**Kick-off: flush swing handle lock for cabinet doors**

Our customers who build switch cabinets and server racks need a lock for sheet steel doors in aisles where people brush past. It is a flush swing handle lock: turn a key, press a button, swing the handle a quarter turn. Behind the door it catches the frame and works two locking rods.

- **Volume:** 100,000 sets a year, each with two keys. One key fits every lock, since it keeps out passers-by, not burglars. The key comes out both locked and unlocked.
- **Cost:** 5 euros a set in parts and labour, without tooling.
- **Door:** steel, 1 to 3 mm, with a 140 x 29 mm cut-out and no other holes. A flat field of 170 x 60 mm round it is free on both faces.
- **Room:** at most 7 mm proud of the door, and 45 mm deep behind its outer face.
- **Frame:** an upright lip starts 65 mm beside the cut-out's centre line; stay within 100 mm of that line. The lip's back lies 28 mm behind the door's outer face when the door is pushed to. The lock then draws the door in another 0.5 mm.
- **Rods:** 5 mm end pins, 25 mm stroke each.
- **Hinges:** one set suits left-hung and right-hung doors.
- **Loads:** 200 N at the lip; 200 N pull on the handle's end, locked or raised; 12 N m turning the handle, also at its end stops.
- **Hand:** the handle comes out by itself and leaves 50 mm of hand room, with the door upright or lying flat. The button takes 5 to 25 N.
- **Environment:** IP54 and 24 hours of salt spray.
- **Service:** exchanged from the front, door open, with ordinary spanners.

We are a cabinet hardware maker. We mould plastics, weld, powder-coat, press, turn, mill, die-cast, polish and plate, and buy forgings, extrusions, sintered parts, seals, springs and fasteners.

## Design

Depths are measured from the back of the housing's flange unless I say otherwise.

**1. Only one moving part goes through the door**

A fixed lever on the door's face needs hand room under it at all times, so it cannot stay within 7 mm. The handle must fold into the cut-out. An open frame round it would need seals at the handle, button and key. I choose a closed trough instead, with one opening for the turning spindle.

The trough is 28.5 mm wide in the 29 mm cut-out, with side walls of about 1.6 mm. Its flange is 150 x 40 mm and covers the cut-out by 5 mm or more.

**2. The key cylinder rides in the handle**

A cylinder in the housing, between handle and button, would cost the handle at least 20 mm of its 101 mm. Raised to 45°, the full handle gives a lever of about 70 mm, so 12 N m takes 12 / 0.070 = 170 N. The shorter one would take about 215 N. At 45° even its tip would stand less than 50 mm up, so for hand room it too needs more lift; at 60° the two take about 240 N and 300 N. The cylinder therefore sits in the handle, 85 mm from the spindle, and the trough is deeper only there.

**3. A 45° lift, stopped by the heel**

At 45° the back of the handle's tip stands about 64 mm above the flange; the key cylinder hangs lower, to about 35 mm. A torsion spring round the 4 mm hinge pin lifts it. The spring gives about 0.19 N m folded and 0.07 N m raised, against roughly 0.06 N m of handle weight when the door lies flat.

The handle's heel lands flat on the floor of the spindle's fork, up to 8.4 mm from the pin. A 200 N pull on the tip puts 200 x 101 / 8.4 = 2.4 kN there and about 2.6 kN on the pin. In double shear that is 2,600 / 25 = 104 MPa.

**4. The button latches and the key blocks**

The button is a rocker whose front edge hooks over a lip on the handle. A sliding catch would need guides that a rocker on one pin does without. Its spring pushes with about 11 N, which makes 6 to 13 N at the thumb, depending on where it presses.

The key turns a bolt under a 3 mm steel pin across the trough. The locked handle then stays down even if the button is pressed. Five wafers, sprung to alternate sides, enter grooves in the handle by 1.1 mm. A second pair of grooves at 90° lets the key out unlocked. Wafers are stampings, where pin tumblers would need turned pins and drilled holes; the cost aim decides this.

**5. The stops sit on their own plate**

For left and right doors the cam must fit the spindle in different directions, so it cannot carry the end stops. A 3 mm stop plate on the 10 mm drive square does, running 90° between two lugs on the housing. At 12 N m each lug takes 12 / (2 x 0.013) = 460 N. The plate is 28.8 mm across and passes the cut-out. Four staked lugs keep it on while the cam is off.

The cam's star hole takes the square in steps of 45°. The handle always swings to the right, seen from the front.

**6. A ridge on the cam draws the door in**

The cam reaches 89 mm, which is 24 mm past the lip's edge. Its flat face passes 28.65 mm behind the door's outer face, so it goes in behind the lip at 28 mm. A pressed ridge 1.8 mm high, with flanks of 20°, then pulls the door in. Two holes 25 mm from the axis give the rods their stroke.

The ridge reaches 28 - (28.65 - 1.8) = 1.15 mm past the lip's back. A 3 mm cam would bend by 0.7 mm at 200 N, and 0.1 mm of play in the spindle's journal would cost another 0.5 mm at the lip, so nothing would be left. The cam is therefore 4 mm thick and the journal has 0.05 mm of play at most.

**7. A bracket clamps any sheet from 1 to 3 mm**

Screws through the flange would need extra holes in the door. Clips would have to span 2 mm of sheet variation and still squeeze the gasket. A hat-section bracket with two M5 screws clamps from inside. On a 3 mm door, 14 - 1.5 - 2 - 3 = 7.5 mm of screw is still in the thread.

Two rails on the flange, 1.35 mm high, land on the door opposite the bracket, so the 2 mm gasket is always squeezed by about a third. The price is that the bracket's web stands clear of the screw posts by the door's thickness and bends under the screws.

**8. Zinc for shapes, steel for plates**

Pulling the raised handle puts about 130 MPa into its 2.2 mm side walls (16 N m over 125 mm³). That is too much for glass-filled nylon over years, and a nylon handle would have to be nearly solid, which sinks on a visible face. Machined aluminium would carry it but not at 5 euros. Zinc die casting is meant to do both, though strength and cost are still to be proven, and brings posts, lugs and spring seats at no extra operation.

**Making**

- Housing, handle, spindle, button, plug, shutter: zinc die castings with 1° draft on most walls, chromed. Bores and pin holes are reamed; the spindle's journal is turned. This journal and its bore are finished after plating, to hold their close fit.
- Bracket, cam, stop plate, bolt: S355 presswork, zinc plated.
- Cap: drawn stainless 304. Wafers: brass strip.
- Keys: brass, blanked with their code, as all are alike; grooves and tip milled, then nickel plated.
- Pins: cold-formed, knurled, hardened. Springs: stainless wire. Gasket: die-cut closed-cell sponge.
- Bought: M5x14 and M6x16 screws with captive washers, O-ring 15.5 x 1.5, wave washer, split ring.

**Assembly**

1. Put shutter and spring into the plug and crimp on the cap.
2. Load springs and wafers, grease, and hold them with a key.
3. Slide the plug into the handle, add the bolt, spin the plug's tail over it.
4. Join handle, torsion spring and spindle with the hinge pin; fit the O-ring and grease the journal.
5. Lay button spring and button in the housing, insert the handle group, press in both cross pins.
6. From behind, add wave washer and stop plate, stake, and run in the cam screw.
7. Fit gasket, bracket and screws. Pack cam and keys loose, so the fitter sets the cam to suit the door.

**Check against the brief**

- Cut-out and field: met; 139.5 x 28.5 mm body, 150 x 40 mm flange, 52 mm wide bracket behind.
- Door of 1 to 3 mm: met; 9.5 to 7.5 mm of screw in the thread.
- Proud of the door: met; 5.8 mm over the button's ribs.
- Depth: met; 38.8 mm over the cam screw with the cam fitted.
- Reach: met, 89 mm. Rod pins and stroke: met; 5.5 mm holes, 25 mm.
- Drawing in: not shown yet. The journal's play costs 0.05 x 65 / 12.9 = 0.25 mm at the lip, and at 200 N the cam bends by 200 x 52³ / (3 x 210,000 x 144) = 0.31 mm. That leaves 1.15 - 0.25 - 0.31 = 0.59 mm for the 0.5 mm asked, but the tolerances of housing, spindle, stop plate and pressed cam must also come out of the 0.09 mm between them. Before release these have to be added up and the ridge made higher to suit. To be tested with the real seal.
- 200 N at the lip: the cam sees about 135 MPa where its neck ends, against 355 MPa yield. The whole lock is to be tested.
- 200 N on the locked handle: the bolt's pin takes 200 x 101 / 75 = 270 N if the button lets go, about 370 MPa in hardened steel. To be tested.
- 200 N on the raised handle: about 130 MPa in the side walls and 150 MPa in the throat by the hinge (18 N m over 120 mm³); to be tested.
- 12 N m: 78 MPa on the stop lugs and about 60 MPa in the square; to be tested.
- Hand room: 64 mm behind the tip, but missed behind the key cylinder, at about 35 mm. Before release the lift must grow to 60°, which gives 77 x sin 60° - 14 x cos 60° - 9 = 51 mm there; heel, spring and the handle's head, which would run into the fork's floor, must be reworked for it, and 12 N m then takes about 240 N at the handle. Lifting with the door upright or flat: to be tested.
- Button: 6 to 13 N calculated, without friction; to be tested.
- Left and right doors, key out in both states, one key for all: met.
- IP54 and salt spray: to be tested. The O-ring is squeezed 20%; the cross pins seal only by their press fit. The spindle's journal and bore are bare zinc under grease.
- Exchange: missed; 8 and 10 mm spanners fit, but the bracket screws are limited to 1.5 N m, and I estimate that the web gives way at about 2. Before release, spacers a little thinner than the door must go between web and posts, so that the web lands after a slight bend and the screws stand an ordinary spanner; a stiffer web would only pass the load to the 2 mm zinc floor round the posts. How much thinner has to be worked out: casting, presswork and sheet all vary in that gap, and the floor must stand the pull until the web lands. The three screws are not captive.
- Cost: not costed; parts and labour at 100,000 sets a year must be totalled against the 5 euros before the design is released. Castings with built-in features, stamped wafers and a single key code serve it.

The changes due before release are not yet in the model: it still has the 45° lift with its heel and spring, it lacks the spacers between web and posts, and the cam's ridge is still 1.8 mm high.

Weak spots I accept: the set comes to an estimated 0.60 kg, which is heavy for its size. A key one cut step wrong is stopped by only about half a millimetre of wafer.

design.py (build123d, millimetres) builds the pieces and their assembly, and ends with product, the parts list, where each made piece names the folder of its shop programs. Its other words: bodies: what moves as one, the first standing still; joins: how the copies of a body hold; joints: a tree, each at 0 in the pose drawn; after: joints that move first; holds_by: the pair that keeps a setting, or hand, or load; stops: copies that meet at the end of a range; springs: their two ends; order: each copy with the way it comes from, and how far; show: about six seconds of the product at work; stands: false if it is held, hung or bolted down; mounted: what a wall, door or bench holds; beside: lies by the product; in_place: wound, tied or threaded where it sits; yearly: how many are made in a year; spec: the ratings, loads, sizes and flows of such a product; turn: leaves its place by turning; aside: pushed off its place meanwhile; tools: tool points with their payload.

FILE: design.py
from math import atan2, cos, degrees, hypot, radians, sin, sqrt, tan

from build123d import *

# Lock frame: origin on the spindle axis at the back of the flange, z out of the door, button toward -y.

draft_angle, fine_draft = 1, 0.6
tight, free = 0.03, 0.2  # oversize of a pin, and of a hole that runs on it
pin_lead, knurl_l = 0.2, 1
slope = tan(radians(draft_angle))

# Housing
face_w, face_l, face_r, face_z, face_top = 40, 150, 3, 4, 22
bevel_w, bevel_h = 2, 1.2
cutout_w, cutout_l, cutout_play = 29, 140, 0.5  # door cut-out 140 x 29, sheet 1 to 3
face_y, body_w = face_top - face_l / 2, cutout_w - cutout_play
recess_w, recess_end, wall = 25.5, -119, 2
floor_z, pocket_z = -13.5, -23  # inner floors
pocket_y = (-97.3, -72)  # its inner ends
boss_d, boss_z, bore_d = 24.5, -26.4, 18  # spindle boss
lug_w, lug_r, lug_z = 5.5, (11.6, 14.4), -29.2  # stop lugs
screw_y, post_d, post_z = (-22, -62), 10.5, (-17, -1)  # posts for the M5 bracket screws
m5_tap, m5_drill = 12, 13.3
gasket_t = 2
rail_w, door_z = 1.6, -1.35  # two rails seat on the door opposite the bracket's flanges and set the gasket's squeeze

# Bracket; on a door its web stands off the posts, and its screws are tightened to 1.5 N m
bracket_w, bracket_y = 52, (-88.5, 3)
bracket_t, bracket_r = 2, 2
channel_w, web_y, leg_z, web_hole = cutout_w, (-68.5, -15.5), -11.5, 5.5
bead_y, bead, bead_r, bead_h = (-34.5, -49.5), (16, 6), 2, 2  # beads across the web

# Spindle and its rear stack; journal, O-ring and wave washer are greased
head_d, fork_w, cheek_r, cheek_z = 23.8, 14.4, 14, 1
fork_z, fork_r = -11, 0.8
journal_d, journal_z, journal_stock = bore_d - 0.05, boss_z - 0.6, 0.3
square, square_d, square_z = 10, 13.6, -32.6  # 10 mm drive square; it ends inside the fitted cam
oring_d, oring_cord, oring_z, groove_d, groove_w = 15.5, 1.5, -20.2, 15.6, 2  # O-ring 15.5 x 1.5
m6_tap, m6_drill = 15.5, 17.2
stop_t, stop_hub, square_play = 3, 11.3, 0.2
cam_z = journal_z - stop_t  # face of the fitted cam
stake_w, stake_h, stake_cut = 2.4, 0.7, 0.3
wave_d = (22.5, bore_d + 0.2)
lock_washer = 0.5  # spring washer, pressed flat
bracket_screw = dict(d=5, length=14, flats=8, head=3.5, washer_d=10, washer_t=1)
cam_screw = dict(d=6, length=16, flats=10, head=4, washer_d=18, washer_t=1.6)
turn_angle = 90

# Handle, about the point of its back that lies over the hinge
back_z, hinge_z, hinge_d, hinge_l = -3, -5, 4, 23
handle_w, handle_l, handle_h, handle_wall = 24.6, 101, face_z - back_z, 2.2
neck_w, shoulder_y = 14.2, -14.5
crown_y, crown_r, heel_r = -6.3, 7.5, 16.5
slot_w, hollow_y, relief_r, lift_angle = 8.6, -18.5, 21.5, 45
lip_w, lip_l, lip_lead, hook_z = 14, 2, 0.7, 1
keel = [(-13, 0), (-19, -4), (-35, -3.6), (-75, 0)]  # the side walls deepen toward the hinge
knuckle = [(12, 1), (keel[1][0], 1), keel[1], keel[0], (-7.5, -7), (1.5, -7), (12, -3)]
throat_r = 3  # between knuckle and keels; it passes over the flange from 37 degrees of lift
coil_r, coil_wire, coil_pitch, coil_turns, coil_preload = 3.8, 1.2, 1.25, 5, 28  # torsion spring
upper_leg, lower_leg = (12, 12), (10.5, 9)  # length and spread of its legs
coil_wrap = 360 * coil_turns + 180 - upper_leg[1] - lower_leg[1]

# Button, about its pivot
pivot_y, pivot_z, pin_d, pin_l, press_angle = -handle_l - lip_l, -9.5, 3, 28, 13
button_w, button_y, rib_y, rib_l = 24.2, (-13.3, 1.8), (-8, -10.4), 21
cheek_t, toe_y, spigot_d, spigot_h = 2.5, 5.4, 4.6, 2
spring_y, spring_d, spring_wire, spring_l, spring_free = -7.5, 6.5, 0.7, hook_z - floor_z, 20.5

# Key cylinder, about its axis at the back of the flange; plug, wafers and shutter are greased
cylinder_y, cap_d, cap_t, cap_h, cap_r, seat_d = -85, 15.6, 0.4, 3.6, 1.1, 16.4
cap_slot = (2.4, 7.6)
keyway, crimp_z, crimp_in = (2.5, 7.3), 1.2, 0.35
barrel_d, barrel_bore, barrel_z, skirt_z = 20.4, 13, -17, -19
plug_d, plug_head, tail_d, tail_flats = barrel_bore - 0.2, cap_d - 2 * cap_t, 11.4, 9
bolt_z, bolt_t, bolt_hub, bolt_w, bolt_reach, key_angle = barrel_z - 0.25, 2, 8, 11, 12, 90
rivet_d, rivet_h, rivet_z, tail_z = 13, 1.2, bolt_z - bolt_t, -21  # the plug's tail, as spun over the bolt and as cast
keeper_y, keeper_z = cylinder_y + bolt_hub + 0.4 + pin_d / 2, barrel_z + pin_d / 2
keeper_span, keeper_boss, keeper_boss_y, keeper_boss_z = 20, (3.4, 7), keeper_y + 0.8, keeper_z + 4
overtravel = 0.7  # the handle can be pushed so far past the latch, onto the keeper pin
wafer_l, wafer_w, wafer_t, wafer_throw, wafer_play, window = plug_d - 0.1, 5, 1, 1.25, 0.2, (2.4, 7.2)
tab_x, tab_y = 4.8, (1.3, 2.8)
small_d, small_wire, small_l, small_free, small_x = 2, 0.15, 4.5, 6.5, 3.65  # wafer and shutter springs
shutter_x, shutter_w, shutter_h, shutter_travel = (-1.25, 2), 8.8, 3, 2.5
shutter_nose, shutter_angle, shutter_play = 0.2, 51, 0.15
shutter_z = face_z - cap_t - shutter_h - shutter_play

# Key, about the middle of its shoulders; all locks are keyed alike
key_t, blade_w, blade_l = 2, 7, 22
ward_x, ward_w = 0.8, 1  # a groove in each face runs on a ward of the plug
ward_h, ward_play, runout_y, runout_r = 0.6, 0.1, -2.5, 8
tip_t, tip_l = 0.6, 2.3  # bevel of the tip
cut_first, cut_pitch, cut_flat = 5.5, 2.5, 1.2  # where the wafers ride
heights = {"A": 3.5, "B": 2.75, "C": 2}  # half the blade's width at a wafer
code = "ABCBB"
key_tip = [(1.9, -17.6), (2.5, -19.7), (0.25, -blade_l)]
key_bow = [(11.6, 20.8), (9.1, 6.2), (4.8, 3.4), (5, 0), (blade_w / 2, 0)]
bow_top, eye_w, eye_y = 23.4, 15, (17, 19.4, 21.2)
ring_d, ring_wire = 19.1, 0.7

# Cam, about its star hole
cam_t, cam_reach, cam_back, tip_r, tongue_w, neck_r = 4, 89, 14, 11, 28, 8
rod_x, rod_d, ear_r = 25, 5.5, 8.7
dome_y, dome_angle, dome_radii = -60, 20, (23, 7)  # steepest slope; radii of crown and foot, underneath

rest_pocket = (pocket_y[0], pocket_z - wall)
rest_screw = (-cam_screw["flats"] / 2, square_z - cam_screw["washer_t"] - lock_washer - cam_screw["head"])
tilt = degrees(atan2(rest_pocket[1] - rest_screw[1], rest_screw[0] - rest_pocket[0]))
lock = Pos(0, 0, -(Rot(tilt, 0, 0) * Pos(0, *rest_screw)).position.Z) * Rot(tilt, 0, 0)
cam_place = Pos(58.3, -9.5, 0) * Rot(0, 0, 1)
bunch = Pos(97.2, -57.6, 0.77) * Rot(2, 0, 0)
key_places = [bunch * Rot(0, 0, -12.2), bunch * Pos(11.8, -1.3, key_t) * Rot(0, 0, 1.3)]
ring_place = Pos(101.8, -31.1, 5.5) * Rot(18.6, -24, 0)


def up(z):
    return Plane.XY.offset(z)


def down(z):
    """A sketch plane that faces the back of the lock."""
    return Plane((0, 0, z), x_dir=(-1, 0, 0), z_dir=(0, 0, -1))


def span(width, y0, y1, r=0, mode=Mode.ADD):
    """A rectangle on the centre line from y0 to y1, with corner radius r."""
    with Locations((0, (y0 + y1) / 2)):
        RectangleRounded(width, y1 - y0, r, mode=mode) if r else Rectangle(width, y1 - y0, mode=mode)


def edges_at(part, z):
    return part.edges().filter_by(lambda e: all(abs((e @ t).Z - z) < 1e-4 for t in (0, 0.3, 1)))


def cross_hole(y, z, d):
    """A pin hole right across the piece."""
    with Locations(Location((0, y, z), (0, 90, 0))):
        Cylinder(d / 2, face_w, mode=Mode.SUBTRACT)


def tapped_hole(y, z, d, pitch, tap, drill):
    """A blind thread upward from z, with the rest of the tap drill's hole and its point."""
    r = (d - pitch) / 2
    with BuildSketch(Plane.XZ.offset(-y)) as section:
        Polygon((0, z), (d / 2, z), (d / 2, z + tap), (r, z + tap), (r, z + drill), (0, z + drill + 0.6 * r), align=None)
    return Solid.revolve(section.sketch.face(), 360, Axis((0, y, 0), (0, 0, 1)))


def trough_plan(width, end, r):
    with BuildSketch() as plan:
        Circle(width / 2)
        span(width, end, 0)
        fillet(plan.vertices().group_by(Axis.Y)[0], r)
    return plan.sketch


def rail_plan(play=0):
    with BuildSketch() as plan:
        with Locations(*[(side * face_w / 2, sum(bracket_y) / 2) for side in (1, -1)]):
            RectangleRounded(2 * (rail_w + play), bracket_y[1] - bracket_y[0] + 2 * play, 1)
        span(face_w, face_top - face_l, face_top, mode=Mode.INTERSECT)
    return plan.sketch


def cast_housing():
    with BuildPart() as p:
        with BuildSketch():  # flange
            span(face_w, face_top - face_l, face_top, face_r)
        extrude(amount=face_z, taper=2 * draft_angle)
        chamfer(edges_at(p, face_z), bevel_w, bevel_h, reference=p.faces().sort_by(Axis.Z)[-1])
        with BuildSketch(down(0)):  # trough
            add(trough_plan(body_w, recess_end - wall, 3))
        extrude(amount=wall - floor_z, taper=draft_angle)
        fillet(edges_at(p, floor_z - wall), 1.5)
        with BuildSketch(down(0)):  # cylinder pocket
            span(body_w, pocket_y[0] - wall, pocket_y[1] + wall, 3)
        extrude(amount=wall - pocket_z, taper=draft_angle)
        fillet(edges_at(p, pocket_z - wall), 1.5)
        with BuildSketch(down(0)):  # end ribs that locate it in the cut-out
            span(3, face_y - (cutout_l - cutout_play) / 2, face_y + (cutout_l - cutout_play) / 2, 1)
        extrude(amount=6, taper=draft_angle)
        fillet(edges_at(p, 0).filter_by(lambda e: abs(e.center().X) < face_w / 2 - face_r and abs(e.center().Y - face_y) < face_l / 2 - face_r), 0.4)
        with BuildSketch(down(0)):  # rails
            add(rail_plan())
        extrude(amount=-door_z, taper=2 * draft_angle)
        with BuildSketch(down(floor_z)):  # spindle boss
            Circle(boss_d / 2)
        extrude(amount=floor_z - boss_z, taper=draft_angle)
        grow = -journal_z * slope
        with BuildSketch(down(0)):  # stop lugs
            RectangleRounded(lug_w + 2 * grow, 2 * (lug_r[1] + grow), 0.8)
        extrude(amount=-lug_z, taper=draft_angle)
        with BuildSketch(up(lug_z)):
            Circle(lug_r[0] + 0.1)
        extrude(amount=boss_z - lug_z, taper=2 * draft_angle, mode=Mode.SUBTRACT)
        with BuildSketch(down(face_z)):  # recess
            add(trough_plan(recess_w, recess_end, 1.5))
        extrude(amount=face_z - floor_z, taper=draft_angle, mode=Mode.SUBTRACT)
        fillet(edges_at(p, floor_z), 0.5)
        with BuildSketch(down(face_z)):
            span(recess_w, *pocket_y, 1.5)
        extrude(amount=face_z - pocket_z, taper=draft_angle, mode=Mode.SUBTRACT)
        fillet(edges_at(p, pocket_z), 0.8)
        fillet(p.faces().sort_by(Axis.Z)[-1].inner_wires()[0].edges(), 0.4)
        for plane, z in zip((down, up), post_z):  # screw posts
            with BuildSketch(plane(floor_z)):
                with Locations(*[(0, y) for y in screw_y]):
                    Circle(post_d / 2)
            extrude(amount=abs(z - floor_z), taper=1.5 * draft_angle)
        fillet(edges_at(p, post_z[1]), 2)
        for z in (floor_z, floor_z - wall):
            fillet(edges_at(p, z).filter_by(lambda e: e.geom_type == GeomType.CIRCLE and abs(e.radius - post_d / 2) < 0.1), 0.8)
        with BuildSketch(up(pocket_z)):  # bosses of the keeper pin
            with Locations(*[(side * (keeper_span + keeper_boss[0]) / 2, keeper_boss_y) for side in (1, -1)]):
                RectangleRounded(*keeper_boss, 1)
        extrude(amount=keeper_boss_z - pocket_z, taper=draft_angle)
        with BuildSketch(up(floor_z)):  # spigot of the button spring
            with Locations((0, pivot_y + spring_y)):
                Circle(spigot_d / 2)
        extrude(amount=spigot_h, taper=8)
        with BuildSketch(up(post_z[0])):  # cored holes
            with Locations(*[(0, y) for y in screw_y]):
                Circle(1.85)
        extrude(amount=m5_drill, taper=1.5 * draft_angle, mode=Mode.SUBTRACT)
        with BuildSketch(down(floor_z)):
            Circle(bore_d / 2 - 0.25)
        extrude(amount=floor_z - boss_z, taper=1.5 * draft_angle, mode=Mode.SUBTRACT)
    return p.part


def make_housing():
    with BuildPart() as p:
        add(cast_housing())
        with Locations((0, 0, floor_z)):
            CounterSinkHole(bore_d / 2, bore_d / 2 + 0.6, floor_z - boss_z, 90)
        add([tapped_hole(y, post_z[0], 5, 0.8, m5_tap, m5_drill) for y in screw_y], mode=Mode.SUBTRACT)
        cross_hole(pivot_y, pivot_z, pin_d)
        cross_hole(keeper_y, keeper_z, pin_d)
    return p.part


def make_gasket():
    with BuildPart() as p:
        with BuildSketch():
            span(face_w, face_top - face_l, face_top, face_r)
            span(cutout_w, face_y - cutout_l / 2, face_y + cutout_l / 2, 0.5, Mode.SUBTRACT)
            add(rail_plan(0.1), mode=Mode.SUBTRACT)
        extrude(amount=gasket_t)
    return p.part


def make_bracket():
    """A hat section; z = 0 is the face of its flanges that bears on the door."""
    t, x, z = bracket_t, channel_w / 2, post_z[0] - door_z
    with BuildPart() as p:
        with BuildSketch(Plane.XZ.offset(-bracket_y[1])) as hat:
            Polygon((0, z - t), (x + t, z - t), (x + t, -t), (bracket_w / 2, -t), (bracket_w / 2, 0), (x, 0), (x, z), (0, z), align=None)
            for corners, r in ((((x, z), (x + t, -t)), bracket_r), (((x, 0), (x + t, z - t)), bracket_r + t)):
                fillet([v for v in hat.vertices() if any(hypot(v.X - a, v.Y - b) < 0.01 for a, b in corners)], r)
            mirror(about=Plane.YZ)
        extrude(amount=bracket_y[1] - bracket_y[0])
        with BuildSketch(Plane.YZ):  # the web clears spindle boss and cylinder pocket
            for y, side in zip(web_y, (Align.MAX, Align.MIN)):
                with Locations((y, leg_z - door_z)):
                    RectangleRounded(face_w, face_w, 2, align=(side, Align.MAX))
        extrude(amount=bracket_w, both=True, mode=Mode.SUBTRACT)
        for level, mode in ((z - t, Mode.ADD), (z, Mode.SUBTRACT)):  # beads
            with BuildSketch(down(level)):
                with Locations(*[(0, y) for y in bead_y]):
                    RectangleRounded(*(size + 2 * bead_h for size in bead), bead_r + bead_h)
            extrude(amount=bead_h, taper=45, mode=mode)
        with Locations(*[(0, y, 0) for y in screw_y]):
            Hole(web_hole / 2)
    return p.part


def cast_spindle():
    with BuildPart() as p:
        with BuildSketch(up(floor_z)):  # head
            Circle(head_d / 2)
        extrude(amount=face_z - floor_z, taper=draft_angle)
        with BuildSketch(Plane.YZ):  # arched cheeks
            with Locations((0, cheek_z - cheek_r)):
                Rectangle(2 * head_d, 2 * head_d, align=(Align.CENTER, Align.MIN))
                Circle(cheek_r, mode=Mode.SUBTRACT)
        extrude(amount=head_d, both=True, mode=Mode.SUBTRACT)
        with BuildSketch(down(face_z)):  # fork
            Rectangle(fork_w + 2 * (face_z - fork_z) * slope, 2 * head_d)
        extrude(amount=face_z - fork_z, taper=draft_angle, mode=Mode.SUBTRACT)
        fillet(edges_at(p, fork_z).filter_by(Axis.Y), fork_r)
        with BuildSketch(down(floor_z)):  # journal, with stock
            Circle(journal_d / 2 + journal_stock + (floor_z - journal_z) * slope)
        extrude(amount=floor_z - journal_z, taper=draft_angle)
        with BuildSketch(down(journal_z)):  # drive square
            RectangleRounded(square, square, (square * sqrt(2) - square_d) / 2 / (sqrt(2) - 1))
        extrude(amount=journal_z - square_z, taper=fine_draft)
        with BuildSketch(up(square_z)):  # cored hole
            Circle(2.35)
        extrude(amount=m6_drill, taper=draft_angle, mode=Mode.SUBTRACT)
    return p.part


def machined_spindle():
    r, ring = journal_d / 2, (oring_z - groove_w / 2, oring_z + groove_w / 2)
    with BuildPart() as p:
        add(cast_spindle())
        with BuildSketch(Plane.XZ):  # turned journal with its O-ring groove
            Polygon((r + 1, journal_z), (r + 1, floor_z), (r, floor_z), (r, ring[1]), (groove_d / 2, ring[1]), (groove_d / 2, ring[0]),
                    (r, ring[0]), (r, journal_z + 0.1), (r - 0.1, journal_z), align=None)
        revolve(axis=Axis.Z, mode=Mode.SUBTRACT)
        add(tapped_hole(0, square_z, 6, 1, m6_tap, m6_drill), mode=Mode.SUBTRACT)
        cross_hole(0, hinge_z, hinge_d)
    return p.part


def make_spindle():
    """Each flat of the square is staked over the stop plate; the lugs lie in the spare points of the cam's star hole."""
    with BuildPart() as p:
        add(machined_spindle())
        with BuildSketch(down(cam_z)):  # lugs
            with PolarLocations(square / 2, 4):
                Rectangle(2 * stake_h, stake_w)
        extrude(amount=stake_h)
        with BuildSketch(up(square_z)):  # the notches that they are shaved from
            with PolarLocations(square / 2, 4):
                Rectangle(2 * stake_cut, stake_w)
        extrude(amount=cam_z - stake_h - square_z, mode=Mode.SUBTRACT)
    return p.part


def make_stop_plate():
    """Two fingers run a quarter turn between the lugs of the housing."""
    with BuildPart() as p:
        with BuildSketch() as s:
            with Locations((-lug_w / 2, lug_w / 2)):
                Rectangle(head_d, head_d, align=(Align.MAX, Align.MIN))
            with Locations((lug_w / 2, -lug_w / 2)):
                Rectangle(head_d, head_d, align=(Align.MIN, Align.MAX))
            Circle(lug_r[1], mode=Mode.INTERSECT)
            Circle(stop_hub)
            fillet([v for v in s.vertices() if abs(min(abs(v.X), abs(v.Y)) - lug_w / 2) < 0.01], 0.5)
            RectangleRounded(square + square_play, square + square_play, 0.6, mode=Mode.SUBTRACT)
        extrude(amount=stop_t)
    return p.part


def handle_plan():
    with BuildSketch() as plan:
        with Locations((0, crown_y)):  # neck
            Circle(heel_r)
            Rectangle(neck_w, 3 * heel_r, mode=Mode.INTERSECT)
        with Locations((0, shoulder_y)):  # round shoulders
            Circle(handle_w / 2)
        span(handle_w, -handle_l - handle_h * slope, shoulder_y)
        fillet(plan.vertices().group_by(Axis.Y)[0], 1.5)
        fillet([v for v in plan.vertices() if abs(abs(v.X) - neck_w / 2) < 0.01], 1)
    return plan.sketch


def lip_plan():
    with BuildSketch() as plan:
        span(lip_w, pivot_y - (hook_z - back_z) * slope, 1 - handle_l, 0.5)
    return plan.sketch

def cast_handle():
    gap, ceiling, z0, lift = back_z - fork_z, handle_h - handle_wall, -back_z, radians(lift_angle)
    with BuildPart() as p:
        with BuildSketch(down(0)):  # knuckle
            add(handle_plan())
            span(neck_w, keel[1][0] - 1, knuckle[0][0], mode=Mode.INTERSECT)
        extrude(amount=gap, taper=draft_angle)
        with BuildSketch(Plane.YZ) as flank:
            Polygon(*knuckle, align=None)
            fillet(flank.vertices().sort_by_distance((*keel[0], 0))[0], throat_r)
        extrude(amount=neck_w, both=True, mode=Mode.INTERSECT)
        with BuildSketch(Plane((0, 0, hinge_z + z0), x_dir=(1, 0, 0), z_dir=(0, cos(lift), sin(lift)))) as heel:  # heel: it lands flat between the fork's fillets
            span(fork_w, -handle_w, hinge_z - fork_z)
            chamfer(heel.vertices().group_by(Axis.Y)[-1], fork_r + 0.2)
        extrude(amount=handle_w, both=True, mode=Mode.INTERSECT)
        with BuildPart():  # keels, which carry the pull on the raised handle
            with BuildSketch(down(0)):
                add(handle_plan())
            extrude(amount=gap, taper=draft_angle)
            with BuildSketch(Plane.YZ):
                Polygon(*reversed(keel), align=None)
            extrude(amount=handle_w, both=True, mode=Mode.INTERSECT)
        with BuildSketch():  # grip
            add(handle_plan())
        extrude(amount=handle_h, taper=draft_angle)
        fillet(edges_at(p, handle_h), 0.5)
        with BuildSketch(Plane.YZ.shift_origin((0, crown_y, 0)).rotated((0, 0, -75))):  # domed head
            with BuildLine():
                RadiusArc((crown_r, handle_h), (heel_r + 0.4, 0.4), 22)
                Polyline((heel_r + 0.4, 0.4), (heel_r + 0.4, handle_h + 1), (crown_r, handle_h + 1), (crown_r, handle_h))
            make_face()
        revolve(axis=Axis((0, crown_y, 0), (0, 0, 1)), revolution_arc=150, mode=Mode.SUBTRACT)
        for side in (1, -1):  # the shoulders clear the cheeks, and the flange when raised
            with BuildSketch(Plane((side * (neck_w / 2 + 0.02), 0, 0), x_dir=(0, 1, 0), z_dir=(side, 0, -slope))):
                with Locations((0, side * (cheek_z + 0.5 - relief_r + z0))):
                    Circle(relief_r)
            extrude(amount=handle_w / 2, mode=Mode.SUBTRACT)
        with BuildSketch():  # lip
            add(lip_plan())
        extrude(amount=hook_z + z0, taper=draft_angle)
        nose, top = pivot_y - 0.2, hook_z + z0
        with BuildSketch(Plane.YZ):  # its closing ramp, and a lead-in for the hook
            Polygon((-handle_l - 0.2, 0), (nose, top - lip_lead - 0.4), (nose, 0), align=None)
            Polygon((nose, top - lip_lead - 0.2), (pivot_y + lip_lead, top), (nose, top), align=None)
        extrude(amount=lip_w, both=True, mode=Mode.SUBTRACT)
        with BuildPart(mode=Mode.SUBTRACT) as hollow:  # hollow back
            with BuildSketch(up(-gap)) as s:
                span(handle_w - 2 * handle_wall + 2 * gap * slope, 1.8 - handle_l, hollow_y)
                with Locations((0, cylinder_y)):
                    Circle(barrel_d / 2 + 0.1, mode=Mode.SUBTRACT)
                fillet(s.vertices(), 1)
            extrude(amount=gap + ceiling, taper=draft_angle)
            fillet(edges_at(hollow, ceiling), 0.6)
        with BuildPart(mode=Mode.SUBTRACT) as slot:  # room for the torsion spring
            with BuildSketch(up(-gap)):
                span(slot_w + 2 * gap * slope, hollow_y - 2, ceiling + 0.3)
            extrude(amount=gap + ceiling, taper=draft_angle)
            fillet(edges_at(slot, ceiling).sort_by(Axis.Y)[-1], ceiling - 0.5)
        with Locations((0, cylinder_y, z0)):
            add(barrel())
        with Locations((0, cylinder_y, z0)):
            add(barrel_room(), mode=Mode.SUBTRACT)
    return p.part


def barrel():
    """The boss round the plug. The ends of its skirt stop the bolt."""
    with BuildPart() as p:
        with BuildSketch(down(back_z)):
            Circle(barrel_d / 2)
        extrude(amount=back_z - skirt_z, taper=draft_angle)
        with BuildSketch(up(skirt_z)):
            Circle(bolt_hub + 0.4)
            with Locations((-bolt_w / 2 - 0.05, -bolt_w / 2 - 0.05)):
                Rectangle(barrel_d, barrel_d, align=Align.MIN)
        extrude(amount=barrel_z - skirt_z, taper=draft_angle, mode=Mode.SUBTRACT)
        with BuildSketch(up(skirt_z)):  # step for the keeper pin
            span(2 * barrel_d, bolt_hub - 0.1, barrel_d)
        extrude(amount=keeper_z + pin_d / 2 + overtravel - skirt_z, taper=draft_angle, mode=Mode.SUBTRACT)
    return p.part

def barrel_room():
    """Seat of the cap, cored bore of the plug, and wafer grooves for the locked and the open position."""
    lean, groove_z = tan(radians(fine_draft)), wafer_z(len(code) - 1) - wafer_t
    with BuildPart() as p:
        with BuildSketch(down(face_z)):
            Circle(seat_d / 2)
        extrude(amount=face_z, taper=2 * draft_angle)
        with BuildSketch(down(0)):
            Circle(barrel_bore / 2 - 0.15)
        extrude(amount=-barrel_z, taper=1.5 * draft_angle)
        for turn in (0, key_angle):
            with BuildSketch(down(0)):
                Circle(wafer_l / 2 + wafer_throw - (groove_z + wafer_t / 2) * lean)
                Rectangle(wafer_w + wafer_play - 2 * groove_z * lean, seat_d, rotation=turn, mode=Mode.INTERSECT)
            extrude(amount=-groove_z, taper=fine_draft)
    return p.part


def make_handle():
    with BuildPart() as p:
        add(cast_handle())
        cross_hole(0, hinge_z - back_z, hinge_d + free)
        with Locations((0, cylinder_y, handle_h)):
            Hole(barrel_bore / 2)
    return p.part


def coil_path():
    """Lower leg, coils and upper leg of the torsion spring, about the hinge."""
    width, start = coil_pitch * coil_wrap / 360, radians(lower_leg[1])
    plane = Plane((-width / 2, 0, 0), x_dir=(0, sin(start), -cos(start)), z_dir=(1, 0, 0))
    coils = plane * Edge.make_helix(coil_pitch, width, coil_r)
    lower, upper = (Vector(0, -cos(radians(a)), side * sin(radians(a))) * length for (length, a), side in ((lower_leg, -1), (upper_leg, 1)))
    return [Edge.make_line(coils @ 0 + lower, coils @ 0), coils, Edge.make_line(coils @ 1, coils @ 1 + upper)]


def make_handle_spring():
    path = Wire(coil_path())
    with BuildPart() as p:
        with BuildSketch(Plane(path @ 0, z_dir=path % 0)):
            Circle(coil_wire / 2)
        sweep(path=path)
    return p.part


def button_block():
    """The button's outside, before it is hollowed. Its front edge is the hook over the handle's lip."""
    low = floor_z - pivot_z
    with BuildPart() as p:
        with BuildSketch(up(low)):
            span(button_w, *button_y, 1.5)
        extrude(amount=face_z - floor_z, taper=draft_angle)
        fillet(edges_at(p, face_z - pivot_z), 0.8)
        with BuildSketch(up(low)):  # toes, which stop it on the floor of the trough
            span(button_w, -toe_y, toe_y, 0.5)
        extrude(amount=3.6 - low, taper=draft_angle)
    return p.part


def cast_button():
    low, top, hook, a = floor_z - pivot_z, face_z - pivot_z, hook_z - pivot_z, radians(press_angle)
    heel = (button_y[0], (low - button_y[0] * sin(a)) / cos(a))
    with BuildPart() as p:
        add(button_block())
        with BuildSketch(up(top)):  # ribs
            with Locations(*[(0, y) for y in rib_y]):
                SlotOverall(rib_l, 1.5)
        extrude(amount=0.4, taper=30)
        for y, z in ((button_y[0] + cheek_t, hook), (button_y[0] - 2, hook - 2.5)):  # hollow between the cheeks
            with BuildPart(mode=Mode.SUBTRACT) as room:
                with BuildSketch(up(low)):
                    span(button_w - 2 * cheek_t, y - 0.5, toe_y + 2, 0.9)
                extrude(amount=z - low, taper=draft_angle)
                fillet(edges_at(room, z), 0.5)
        with BuildSketch(Plane.YZ):  # rocker: its heel ends the stroke
            Polygon((toe_y - 1.5, low), heel, (heel[0], low), align=None)
        extrude(amount=button_w, both=True, mode=Mode.SUBTRACT)
        with BuildSketch(down(hook)):
            with Locations((0, spring_y)):
                Circle(spigot_d / 2)
        extrude(amount=spigot_h, taper=8)
    return p.part


def make_button():
    with BuildPart() as p:
        add(cast_button())
        cross_hole(0, 0, pin_d + free)
    return p.part


def wafer_z(i):
    return face_z - cut_first - i * cut_pitch


wafer_seats = [Pos(0, 0, wafer_z(i)) * Rot(0, 0, 180 * (i % 2)) for i in range(len(code))]  # sprung to either side in turn
pocket_floor = tab_y[0] + wafer_throw - small_l


def spring_pocket():
    """Beside each wafer slot: room for the spring and the wafer's tab."""
    grow = (plug_d / 2 - pocket_floor) * slope
    with BuildPart() as p:
        with BuildSketch(Plane.XZ.offset(-plug_d / 2)):
            with Locations((small_x, 0)):
                Circle(small_d / 2 + 0.05 + grow)
                Rectangle(2 * (tab_x - small_x + grow) + wafer_play, wafer_t + wafer_play + 2 * grow)
        extrude(amount=plug_d / 2 - pocket_floor, taper=draft_angle)
    return p.part


def wafer_slot():
    grow = plug_d * tan(radians(fine_draft))
    with BuildPart() as p:
        with BuildSketch(Plane.XZ.offset(-plug_d / 2)):
            Rectangle(wafer_w + wafer_play + grow, wafer_t + wafer_play + grow)
        extrude(amount=plug_d / 2, taper=fine_draft)
        mirror(about=Plane.XZ)
    return p.part


def keyway_room():
    """The shutter's bed, and the keyway with a ward on each side that centres the key."""
    top, end = face_z - cap_t, face_z - blade_l - 0.3
    with BuildPart() as p:
        with BuildSketch(down(shutter_z)):
            Rectangle(*keyway)
        extrude(amount=shutter_z - end, taper=0.5)
        chamfer(edges_at(p, end).filter_by(Axis.X), 2)
        half = (ward_w - ward_play) / 2
        for side in (1, -1):
            with BuildSketch(Plane.YZ.shift_origin((0, -side * ward_x, 0)).offset(side * (key_t / 2 - ward_h + ward_play))):
                Polygon((0, shutter_z), (-half, shutter_z - ward_w), (-half, end), (half, end), (half, shutter_z - ward_w), align=None)
            extrude(amount=side * key_t, mode=Mode.SUBTRACT)
        with BuildSketch(up(top)):
            for width, x in ((shutter_w + 2 * shutter_play, shutter_x[1] + shutter_travel), (small_d + 0.2, shutter_x[1] + small_l)):
                with Locations((shutter_x[0], 0)):
                    Rectangle(x - shutter_x[0], width, align=(Align.MIN, Align.CENTER))
            offset(amount=(top - shutter_z) * slope, kind=Kind.INTERSECTION)
        extrude(amount=shutter_z - top, taper=draft_angle)
    return p.part


def cast_plug():
    top, ease = face_z - cap_t, 0.05  # ease: the draft of each shoulder
    steps = [(plug_head, top, crimp_z), (plug_head - 2 * crimp_in, face_z - cap_h, ease), (plug_d, 0, bolt_z + ease), (tail_d, bolt_z, tail_z + 2 * ease)]
    with BuildPart() as p:
        with BuildSketch(Plane.XZ):
            Polygon((0, top), *[(d / 2, z) for d, *ends in steps for z in ends], (0, tail_z), align=None)
        revolve(axis=Axis.Z)
        fillet(edges_at(p, top), cap_r - cap_t)
        with BuildSketch(up(tail_z)):  # flats that drive the bolt
            Rectangle(plug_d, plug_d)
            Rectangle(plug_d, tail_flats, mode=Mode.SUBTRACT)
        extrude(amount=bolt_z - tail_z, mode=Mode.SUBTRACT)
        add(keyway_room(), mode=Mode.SUBTRACT)
        for room in (wafer_slot(), spring_pocket()):
            with Locations(*wafer_seats):
                add(room, mode=Mode.SUBTRACT)
    return p.part


def make_plug():
    with BuildPart() as p:
        add(cast_plug())
        split(bisect_by=up(rivet_z))
        with BuildSketch(down(rivet_z)):  # the tail is spun over the bolt
            Circle(rivet_d / 2)
        extrude(amount=rivet_h)
        fillet(edges_at(p, rivet_z - rivet_h), rivet_h / 2)
    return p.part


def make_wafer(height):
    """Level with the plug when the key's edge, height from its axis, bears on the near end of the window. Its ends are left sharp, to catch in the grooves."""
    with BuildPart() as p:
        with BuildSketch() as s:
            Circle(wafer_l / 2)
            Rectangle(wafer_w, plug_d + 1, mode=Mode.INTERSECT)
            with Locations((0, tab_y[0])):
                Rectangle(tab_x, tab_y[1] - tab_y[0], align=Align.MIN)
            fillet([v for v in s.vertices() if v.X > 1 and tab_y[0] - 0.1 < v.Y < tab_y[1] + 0.1], 0.2)
            span(window[0], -height, window[1] - height, 0.2, Mode.SUBTRACT)
        extrude(amount=wafer_t)
    return p.part


def make_shutter():
    x0, x1 = shutter_x
    with BuildPart() as p:
        with BuildSketch():
            with Locations((x0, 0)):
                Rectangle(x1 - x0, shutter_w, align=(Align.MIN, Align.CENTER))
        extrude(amount=shutter_h, taper=draft_angle)
        with BuildSketch(Plane.XZ):  # ramp for the key's tip
            Polygon((x0, shutter_nose), (x0 + (shutter_h - shutter_nose) / tan(radians(shutter_angle)), shutter_h), (x0, shutter_h), align=None)
        extrude(amount=shutter_w, both=True, mode=Mode.SUBTRACT)
    return p.part


def make_cap(crimp=crimp_in):
    """A drawn cup whose rim is crimped in under the plug's head."""
    r, knee = cap_d / 2, crimp_z - face_z
    with BuildPart() as p:
        with BuildSketch(Plane.XZ) as s:
            Polygon((0, 0), (0, -cap_t), (r - cap_t, -cap_t), (r - cap_t, knee), (r - cap_t - crimp, -cap_h), (r - crimp, -cap_h), (r, knee), (r, 0), align=None)
            for inset in (0, cap_t):
                fillet(s.vertices().sort_by_distance((r - inset, -inset, 0))[0], cap_r - inset)
        revolve(axis=Axis.Z)
        with BuildSketch():
            RectangleRounded(*cap_slot, 0.3)
        extrude(amount=-cap_t, mode=Mode.SUBTRACT)
    return p.part


def make_bolt():
    """Locked, its tongue lies under the keeper pin and holds the handle down."""
    with BuildPart() as p:
        with BuildSketch() as s:
            span(bolt_w, 0, 2 * bolt_reach)
            Circle(bolt_reach, mode=Mode.INTERSECT)
            Circle(bolt_hub)
            fillet([v for v in s.vertices() if abs(abs(v.X) - bolt_w / 2) < 0.01], 1)
            with BuildSketch(mode=Mode.SUBTRACT):
                Circle(tail_d / 2 + 0.1)
                Rectangle(plug_d, tail_flats + 0.15, mode=Mode.INTERSECT)
        extrude(amount=bolt_t)
    return p.part


def key_edge():
    """One cut edge, from the first wafer to the tip."""
    return [(heights[c], wafer_z(i) - face_z + side * cut_flat / 2) for i, c in enumerate(code) for side in (1, -1)] + key_tip


def key_plan():
    half = key_bow + key_edge()
    with BuildSketch() as s:
        with BuildLine():
            Polyline(*half, *[(-x, y) for x, y in reversed(half)])
            ThreePointArc(half[0], (0, bow_top), (-half[0][0], half[0][1]))
        make_face()
        fillet([v for v in s.vertices() if v.Y > 1], 1)
        with BuildSketch(mode=Mode.SUBTRACT) as eye:
            with BuildLine():
                ThreePointArc((-eye_w / 2, eye_y[1] + 0.8), (0, eye_y[2]), (eye_w / 2, eye_y[1] + 0.8))
                Polyline((eye_w / 2, eye_y[1] + 0.8), (eye_w / 2, eye_y[1] - 0.9), (0, eye_y[0]), (-eye_w / 2, eye_y[1] - 0.9), (-eye_w / 2, eye_y[1] + 0.8))
            make_face()
            fillet(eye.vertices(), 0.7)
    return s.sketch


def make_key():
    with BuildPart() as p:
        with BuildSketch():
            add(key_plan())
        extrude(amount=key_t)
        for side in (1, -1):  # grooves; the key goes in either way round
            with BuildSketch(Plane.YZ.offset(-side * ward_x)):
                with Locations((runout_y - blade_l / 2, key_t / 2 + side * (key_t / 2 - ward_h + runout_r))):
                    SlotCenterToCenter(blade_l, 2 * runout_r)
            extrude(amount=ward_w / 2, both=True, mode=Mode.SUBTRACT)
        with BuildSketch(Plane.YZ.shift_origin((0, -blade_l, key_t / 2))):  # bevelled tip
            Polygon((0, tip_t / 2), (tip_l, key_t / 2), (0, key_t / 2), align=None)
            mirror(about=Plane.XZ)
        extrude(amount=blade_w, both=True, mode=Mode.SUBTRACT)
    return p.part


def cam_plan():
    back_r = (rod_x**2 + (cam_back - ear_r) ** 2) / (2 * (cam_back - ear_r)) + ear_r
    ear = Vector(rod_x, 0) + Vector(rod_x, back_r - cam_back).normalized() * ear_r
    with BuildSketch() as s:
        with BuildLine():
            ThreePointArc((-ear.X, ear.Y), (0, cam_back), ear)
            for side in (1, -1):
                ThreePointArc((side * ear.X, ear.Y), (side * (rod_x + ear_r), 0), (side * rod_x, -ear_r))
                Polyline((side * rod_x, -ear_r), (side * tongue_w / 2, -ear_r), (side * tip_r, tip_r - cam_reach))
            ThreePointArc((-tip_r, tip_r - cam_reach), (0, -cam_reach), (tip_r, tip_r - cam_reach))
        make_face()
        fillet([v for v in s.vertices() if abs(abs(v.X) - tongue_w / 2) < 0.01], neck_r)
        for turn in (0, 45):  # star hole for the 10 mm square, in steps of 45 degrees
            RectangleRounded(square + square_play, square + square_play, 0.3, rotation=turn, mode=Mode.SUBTRACT)
        with Locations((rod_x, 0), (-rod_x, 0)):
            Circle(rod_d / 2, mode=Mode.SUBTRACT)
    return s.sketch


def dome(z):
    """The rounded ridge on the tongue, which rides up behind the frame, standing on the level z."""
    a, crown, end = radians(dome_angle), dome_radii[0] + z, tip_r - cam_reach
    dome_r, dome_h = sum(dome_radii) * sin(a), sum(dome_radii) * (1 - cos(a))
    knee = (crown * sin(a), z + dome_h - crown * (1 - cos(a)))
    with BuildPart() as p:
        with BuildSketch(Plane.XZ.offset(-dome_y)) as half:
            with BuildLine():
                TangentArc((0, z + dome_h), knee, tangent=(1, 0))
                TangentArc((dome_r, z), knee, tangent=(-1, 0))
                Polyline((dome_r, z), (0, z), (0, z + dome_h))
            make_face()
        extrude(amount=dome_y - end)
        mirror(about=Plane.YZ)
        section = half.sketch.face()
        revolve(section, Axis((0, dome_y, 0), (0, 0, 1)), 180)
        revolve(Pos(0, end - dome_y) * section, Axis((0, end, 0), (0, 0, -1)), 180)
    return p.part


def make_cam():
    with BuildPart() as p:
        with BuildSketch():
            add(cam_plan())
        extrude(amount=cam_t)
        add(dome(cam_t))
        add(dome(0), mode=Mode.SUBTRACT)
    return p.part


def make_tube(outer, inner, length):
    with BuildPart() as p:
        with BuildSketch():
            Circle(outer / 2)
            Circle(inner / 2, mode=Mode.SUBTRACT)
        extrude(amount=length)
    return p.part


def make_button_spring():
    return make_tube(spring_d, spring_d - 2 * spring_wire, spring_l)


def make_small_spring():
    return make_tube(small_d, small_d - 2 * small_wire, small_l)


def make_screw(d, length, flats, head, washer_d, washer_t):
    """Hexagon screw whose two washers are rolled on (SEMS); z = 0 is the face that bears on the work."""
    neck, bottom = washer_t + lock_washer, (Align.CENTER, Align.CENTER, Align.MIN)
    with BuildPart() as p:
        with BuildSketch(up(neck)):
            RegularPolygon(flats / 2, 6, major_radius=False)
        extrude(amount=head)
        with BuildSketch(Plane.XZ.shift_origin((0, 0, neck))):
            Polygon((0, 0), (flats / 2, 0), (flats / 2 + head / 2, head / 2 - 0.01), (flats / 2, head), (0, head), align=None)
        revolve(axis=Axis.Z, mode=Mode.INTERSECT)
        Cylinder(d, neck, align=bottom)
        Cylinder(washer_d / 2, washer_t, align=bottom)
        Cylinder(d / 2, length - neck, align=(Align.CENTER, Align.CENTER, Align.MAX))
        chamfer(edges_at(p, neck - length), 0.6)
    return p.part


def make_pin(d, length):
    """Pressed into holes of diameter d, lead-in first."""
    with BuildPart() as p:
        Cylinder((d + tight) / 2, length)
        chamfer(edges_at(p, -length / 2), pin_lead)
    return p.part


def make_oring():
    with BuildPart() as p:
        Torus((oring_d + oring_cord) / 2, oring_cord / 2)
    return p.part


def make_ring():
    """A split ring of nearly two turns."""
    pitch = ring_wire + 0.03
    path = Edge.make_helix(pitch, 1.85 * pitch, ring_d / 2, center=(0, 0, -0.925 * pitch))
    with BuildPart() as p:
        with BuildSketch(Plane(path @ 0, z_dir=path % 0)):
            Circle(ring_wire / 2)
        sweep(path=path, is_frenet=True)
    return p.part


hinge, pivot, plug = lock * Pos(0, 0, hinge_z), lock * Pos(0, pivot_y, pivot_z), lock * Pos(0, cylinder_y, 0)
across, over = Rot(0, 90, 0), Rot(180, 0, 0)
web_z = post_z[0] - bracket_t
wafer_places = [plug * seat * Pos(0, wafer_throw, -wafer_t / 2) for seat in wafer_seats]
small_places = [plug * seat * Pos(small_x, pocket_floor, 0) * Rot(-90, 0, 0) for seat in wafer_seats]
small_places += [plug * Pos(shutter_x[1] + small_l, 0, shutter_z + small_d / 2) * Rot(0, -90, 0)]
spring_place = lock * Pos(0, pivot_y + spring_y, floor_z)

if __name__ == "__main__":
    wafer = {c: make_wafer(h) for c, h in heights.items()}
    pin, small_spring, key = make_pin(pin_d, pin_l), make_small_spring(), make_key()
    screw = make_screw(**bracket_screw)
    assembly = Compound(children=[
        lock * make_housing(),  # Housing-1
        lock * Pos(0, 0, -gasket_t) * make_gasket(),  # Gasket-1
        lock * Pos(0, 0, door_z) * make_bracket(),  # Bracket-1
        *[lock * Pos(0, y, web_z) * over * screw for y in screw_y],  # Bracket screw
        lock * make_spindle(),  # Spindle-1
        lock * Pos(0, 0, oring_z) * make_oring(),  # O-ring-1
        lock * Pos(0, 0, journal_z) * make_tube(*wave_d, boss_z - journal_z),  # Wave washer-1
        lock * Pos(0, 0, cam_z) * make_stop_plate(),  # Stop plate-1
        lock * Pos(0, 0, square_z) * over * make_screw(**cam_screw),  # Cam screw-1
        lock * Pos(0, 0, back_z) * make_handle(),  # Handle-1
        hinge * across * make_pin(hinge_d, hinge_l),  # Handle pin-1
        hinge * make_handle_spring(),  # Handle spring-1
        pivot * make_button(),  # Button-1
        pivot * across * pin,  # Button pin-1
        spring_place * make_button_spring(),  # Button spring-1
        lock * Pos(0, keeper_y, keeper_z) * across * pin,  # Keeper pin-1
        plug * make_plug(),  # Plug-1
        plug * Pos(0, 0, face_z) * make_cap(),  # Cap-1
        plug * Pos(0, 0, shutter_z) * make_shutter(),  # Shutter-1
        *[place * wafer[c] for place, c in zip(wafer_places, code) if c == "A"],  # Wafer A
        *[place * wafer[c] for place, c in zip(wafer_places, code) if c == "B"],  # Wafer B
        *[place * wafer[c] for place, c in zip(wafer_places, code) if c == "C"],  # Wafer C
        *[place * small_spring for place in small_places],  # Small spring
        plug * Pos(0, 0, rivet_z) * make_bolt(),  # Bolt-1
        cam_place * make_cam(),  # Cam-1
        *[place * key for place in key_places],  # Key
        ring_place * make_ring(),  # Key ring-1
    ])


def at(place, *point):
    return list((place * Pos(*point)).position)


def way(place, *direction):
    return list((place * Pos(*direction)).position - place.position)


def made(name, material, finish, **more):
    return {name: {"folder": name.lower().replace(" ", "_"), "material": material, "finish": finish, **more}}

def sems(pitch, d, length, washer_d, washer_t, **_):
    return {"bought": f"SEMS hexagon screw M{d}x{length} with spring washer and {washer_d} mm plain washer", "material": "steel", "finish": "zinc steel",
            "threads": [{"male": True, "d": d, "pitch": pitch, "from": [0, 0, 0], "to": [0, 0, washer_t + lock_washer - length]}]}


X, Z = way(lock, 1, 0, 0), way(lock, 0, 0, 1)
left, back = way(lock, -1, 0, 0), way(lock, 0, 0, -1)
wafers = [f"Wafer {c}-{code[: i + 1].count(c)}" for i, c in enumerate(code)]
pins = [f"wafer {i + 1}" for i in range(len(code))]
key_in, key_out = {name: wafer_throw for name in pins} | {"shutter": shutter_travel}, {name: 0 for name in pins} | {"shutter": 0}
legs = coil_path()

product = {
    "name": "Flush swing handle cabinet lock",
    "yearly": 100000,
    "pieces": {
        **made("Housing", "zinc", "chrome"), **made("Handle", "zinc", "chrome"), **made("Spindle", "zinc", "chrome", set=True),
        **made("Button", "zinc", "chrome"), **made("Plug", "zinc", "chrome", set=True), **made("Shutter", "zinc", "chrome"),
        **made("Bracket", "structural steel S355", "zinc steel"), **made("Cam", "structural steel S355", "zinc steel"),
        **made("Stop plate", "structural steel S355", "zinc steel"), **made("Bolt", "structural steel S355", "zinc steel"),
        **made("Cap", "stainless steel 304", "stainless steel", set=True),
        **{name: piece for c in heights for name, piece in made(f"Wafer {c}", "brass C260", "brass").items()},
        **made("Key", "brass C260", "nickel"),
        **made("Gasket", "foam", "dark grey rubber"),  # closed-cell EPDM sponge; it seals against the door, which is not part of the set
        **made("Handle pin", "bolt steel 23MnB4", "zinc steel"),
        **made("Button pin", "bolt steel 23MnB4", "zinc steel", folder="cross_pin"), **made("Keeper pin", "bolt steel 23MnB4", "zinc steel", folder="cross_pin"),
        **made("Handle spring", "stainless spring steel 301", "stainless steel"),
        **made("Button spring", "stainless steel 304", "stainless steel"), **made("Small spring", "stainless steel 304", "stainless steel"),
        "Bracket screw": sems(0.8, **bracket_screw), "Cam screw": sems(1, **cam_screw),
        "O-ring": {"bought": "ORING 15.5x1.5", "material": "rubber NBR"},
        "Wave washer": {"bought": "wave washer 18.2 x 22.5 x 0.3, three waves, free height 1.1", "material": "spring steel", "finish": "steel", "grams": 0.3},
        "Key ring": {"bought": "split key ring 20", "material": "spring steel", "finish": "nickel", "grams": 0.4},
    },
    "bodies": {
        "frame": ["Housing-1"],
        # In use the cam turns with the spindle, between stop plate and cam screw; O-ring and wave washer may slip on either side
        "spindle": ["Spindle-1", "O-ring-1", "Wave washer-1", "Stop plate-1", "Cam screw-1", "Handle pin-1", "Handle spring-1"],
        "handle": ["Handle-1"],
        "button": ["Button-1"],
        "plug": ["Plug-1", "Cap-1", "Bolt-1", *[f"Small spring-{i + 1}" for i in range(len(small_places))]],
        "shutter": ["Shutter-1"],
        **{name: [copy] for name, copy in zip(pins, wafers)},
    },
    "joins": [["Handle pin-1", "Spindle-1", "press"], ["Button pin-1", "Housing-1", "press"], ["Keeper pin-1", "Housing-1", "press"],
              ["Cap-1", "Plug-1", "crimp"], ["Plug-1", "Bolt-1", "stake"], ["Spindle-1", "Stop plate-1", "stake"],
              ["Key ring-1", "Key-1", "linked"], ["Key ring-1", "Key-2", "linked"]],
    "joints": [
        {"name": "turn", "type": "hinge", "on": "frame", "moves": "spindle", "at": at(lock, 0, 0, oring_z), "axis": Z, "range": [0, turn_angle],
         "after": {**key_in, "unlock": key_angle, "press": press_angle, "lift": lift_angle}, "holds_by": ["Wave washer-1", "Housing-1"]},
        {"name": "lift", "type": "hinge", "on": "spindle", "moves": "handle", "at": at(hinge, 0, 0, 0), "axis": left, "range": [0, lift_angle],
         "after": {**key_in, "unlock": key_angle, "press": press_angle}},
        {"name": "press", "type": "hinge", "on": "frame", "moves": "button", "at": at(pivot, 0, 0, 0), "axis": X, "range": [0, press_angle]},
        {"name": "unlock", "type": "hinge", "on": "handle", "moves": "plug", "at": at(plug, 0, 0, 0), "axis": back, "range": [0, key_angle],
         "after": key_in, "holds_by": [wafers[0], "Handle-1"]},  # all five wafers hold it
        {"name": "shutter", "type": "slide", "on": "plug", "moves": "shutter", "at": at(plug, 0, 0, shutter_z), "axis": X, "range": [0, shutter_travel]},
        *[{"name": name, "type": "slide", "on": "plug", "moves": name, "at": at(place, 0, 0, 0), "axis": way(place, 0, -1, 0), "range": [0, 2 * wafer_throw]}
          for name, place in zip(pins, wafer_places)],
    ],

    "stops": [
        *[{"joint": "turn", "at": end, "between": ["Stop plate-1", "Housing-1"]} for end in (0, turn_angle)],
        {"joint": "lift", "at": lift_angle, "between": ["Handle-1", "Spindle-1"]},
        *[{"joint": "press", "at": end, "between": ["Button-1", "Housing-1"]} for end in (0, press_angle)],
        *[{"joint": "unlock", "at": end, "between": ["Bolt-1", "Handle-1"]} for end in (0, key_angle)],
        *[{"joint": "shutter", "at": end, "between": ["Shutter-1", "Plug-1"]} for end in (0, shutter_travel)],
        *[{"joint": name, "at": end, "between": [copy, "Handle-1"]} for name, copy in zip(pins, wafers) for end in (0, 2 * wafer_throw)],
    ],
    "springs": [
        {"copy": "Handle spring-1", "from": ["spindle", at(hinge, *legs[0] @ 0)], "to": ["handle", at(hinge, *legs[2] @ 1)]},
        {"copy": "Button spring-1", "from": ["frame", at(spring_place, 0, 0, 0)], "to": ["button", at(spring_place, 0, 0, spring_l)]},
        *[{"copy": f"Small spring-{i + 1}", "from": ["plug", at(place, 0, 0, 0)], "to": [name, at(place, 0, 0, small_l)]}
          for i, (name, place) in enumerate(zip([*pins, "shutter"], small_places))],
    ],
    "order": [
        {"group": "cylinder", "steps": [
            {"put": ["Plug-1"]},
            {"put": ["Shutter-1"], "from": Z, "travel": 10},
            {"put": [f"Small spring-{len(small_places)}"], "from": Z, "travel": 10},
            {"put": ["Cap-1"], "from": Z, "travel": 10},
            *[{"put": [copy], "from": way(place, 0, 1, 0), "travel": 20}
              for i, place in enumerate(wafer_places) for copy in (f"Small spring-{i + 1}", wafers[i])],
        ]},
        {"group": "lever", "steps": [
            {"put": ["Handle-1"]},
            {"put": ["@cylinder"], "from": Z, "travel": 30},  # a key holds the wafers in meanwhile
            {"put": ["Bolt-1"], "from": back, "travel": 15},
            {"put": ["Handle spring-1"], "from": back, "travel": 20},
            {"put": ["Spindle-1"], "from": back, "travel": 25},
            {"put": ["Handle pin-1"], "from": X, "travel": 30},
            {"put": ["O-ring-1"], "from": back, "travel": 20},
        ]},
        {"put": ["Housing-1"]},
        {"put": ["Button spring-1"], "from": Z, "travel": 25},
        {"put": ["Button-1"], "from": Z, "travel": 25},
        {"put": ["@lever"], "from": Z, "travel": 45, "aside": {"Button-1": way(lock, 0, -lip_l, 0)}},
        {"put": ["Button pin-1", "Keeper pin-1"], "from": X, "travel": 40},
        *[{"put": [copy], "from": back, "travel": 25} for copy in ("Wave washer-1", "Stop plate-1", "Cam screw-1")],
        *[{"put": [copy], "from": back, "travel": 45} for copy in ("Gasket-1", "Bracket-1")],
        {"put": ["Bracket screw-1", "Bracket screw-2"], "from": back, "travel": 25},
        {"put": ["Cam-1"], "from": [0, 0, 1], "travel": 20},
        {"put": ["Key-1"], "from": [0, 0, 1], "travel": 20},
        {"put": ["Key-2"], "from": [0, 0, 1], "travel": 20},
        {"put": ["Key ring-1"], "in_place": "threaded"},
    ],
    "show": [
        {"move": key_in, "seconds": 0.2},
        {"move": {"unlock": key_angle}, "seconds": 0.6},
        {"move": key_out, "seconds": 0.2},
        {"move": {"press": press_angle}, "seconds": 0.5},
        {"move": {"lift": lift_angle}, "seconds": 0.5},
        {"move": {"press": 0}, "seconds": 0.3},
        {"move": {"turn": turn_angle}, "seconds": 1.3},
        {"move": {"turn": 0}, "seconds": 1.1},
        {"move": {"lift": 5, "press": press_angle}, "seconds": 0.6},
        {"move": {"lift": 0}, "seconds": 0.2},
        {"move": {"press": 0}, "seconds": 0.2},
        {"move": key_in, "seconds": 0.2},
        {"move": {"unlock": 0}, "seconds": 0.5},
        {"move": key_out, "seconds": 0.2},
    ],
    "beside": ["Cam-1", "Key-1", "Key-2", "Key ring-1"],
    "spec": {
        "ip": 54,
        "swap": {"pull": Z, "grip": "Housing-1", "tools": True, "undo": ["Cam screw-1", "Bracket screw-1", "Bracket screw-2"]},
        "work": [{"drive": "turn", "by": "hand", "out": "turn", "travel": turn_angle, "newtons": 3000}],
        "loads": [{"joint": "turn", "newton_metres": 15}, {"joint": "lift", "newtons": 220},
                  {"on": "Spindle-1", "newtons": 220, "way": back, "at": at(lock, (dome_y + tip_r - cam_reach) / 2, 0, cam_z)},  # the door's load, on the fitted cam's ridge
                  {"on": "Handle-1", "newtons": 220, "way": Z, "at": at(lock, 0, -handle_l, back_z)}],  # a pull on the locked handle
    },
    "stands": False,
    "mounted": ["Housing-1"],
}
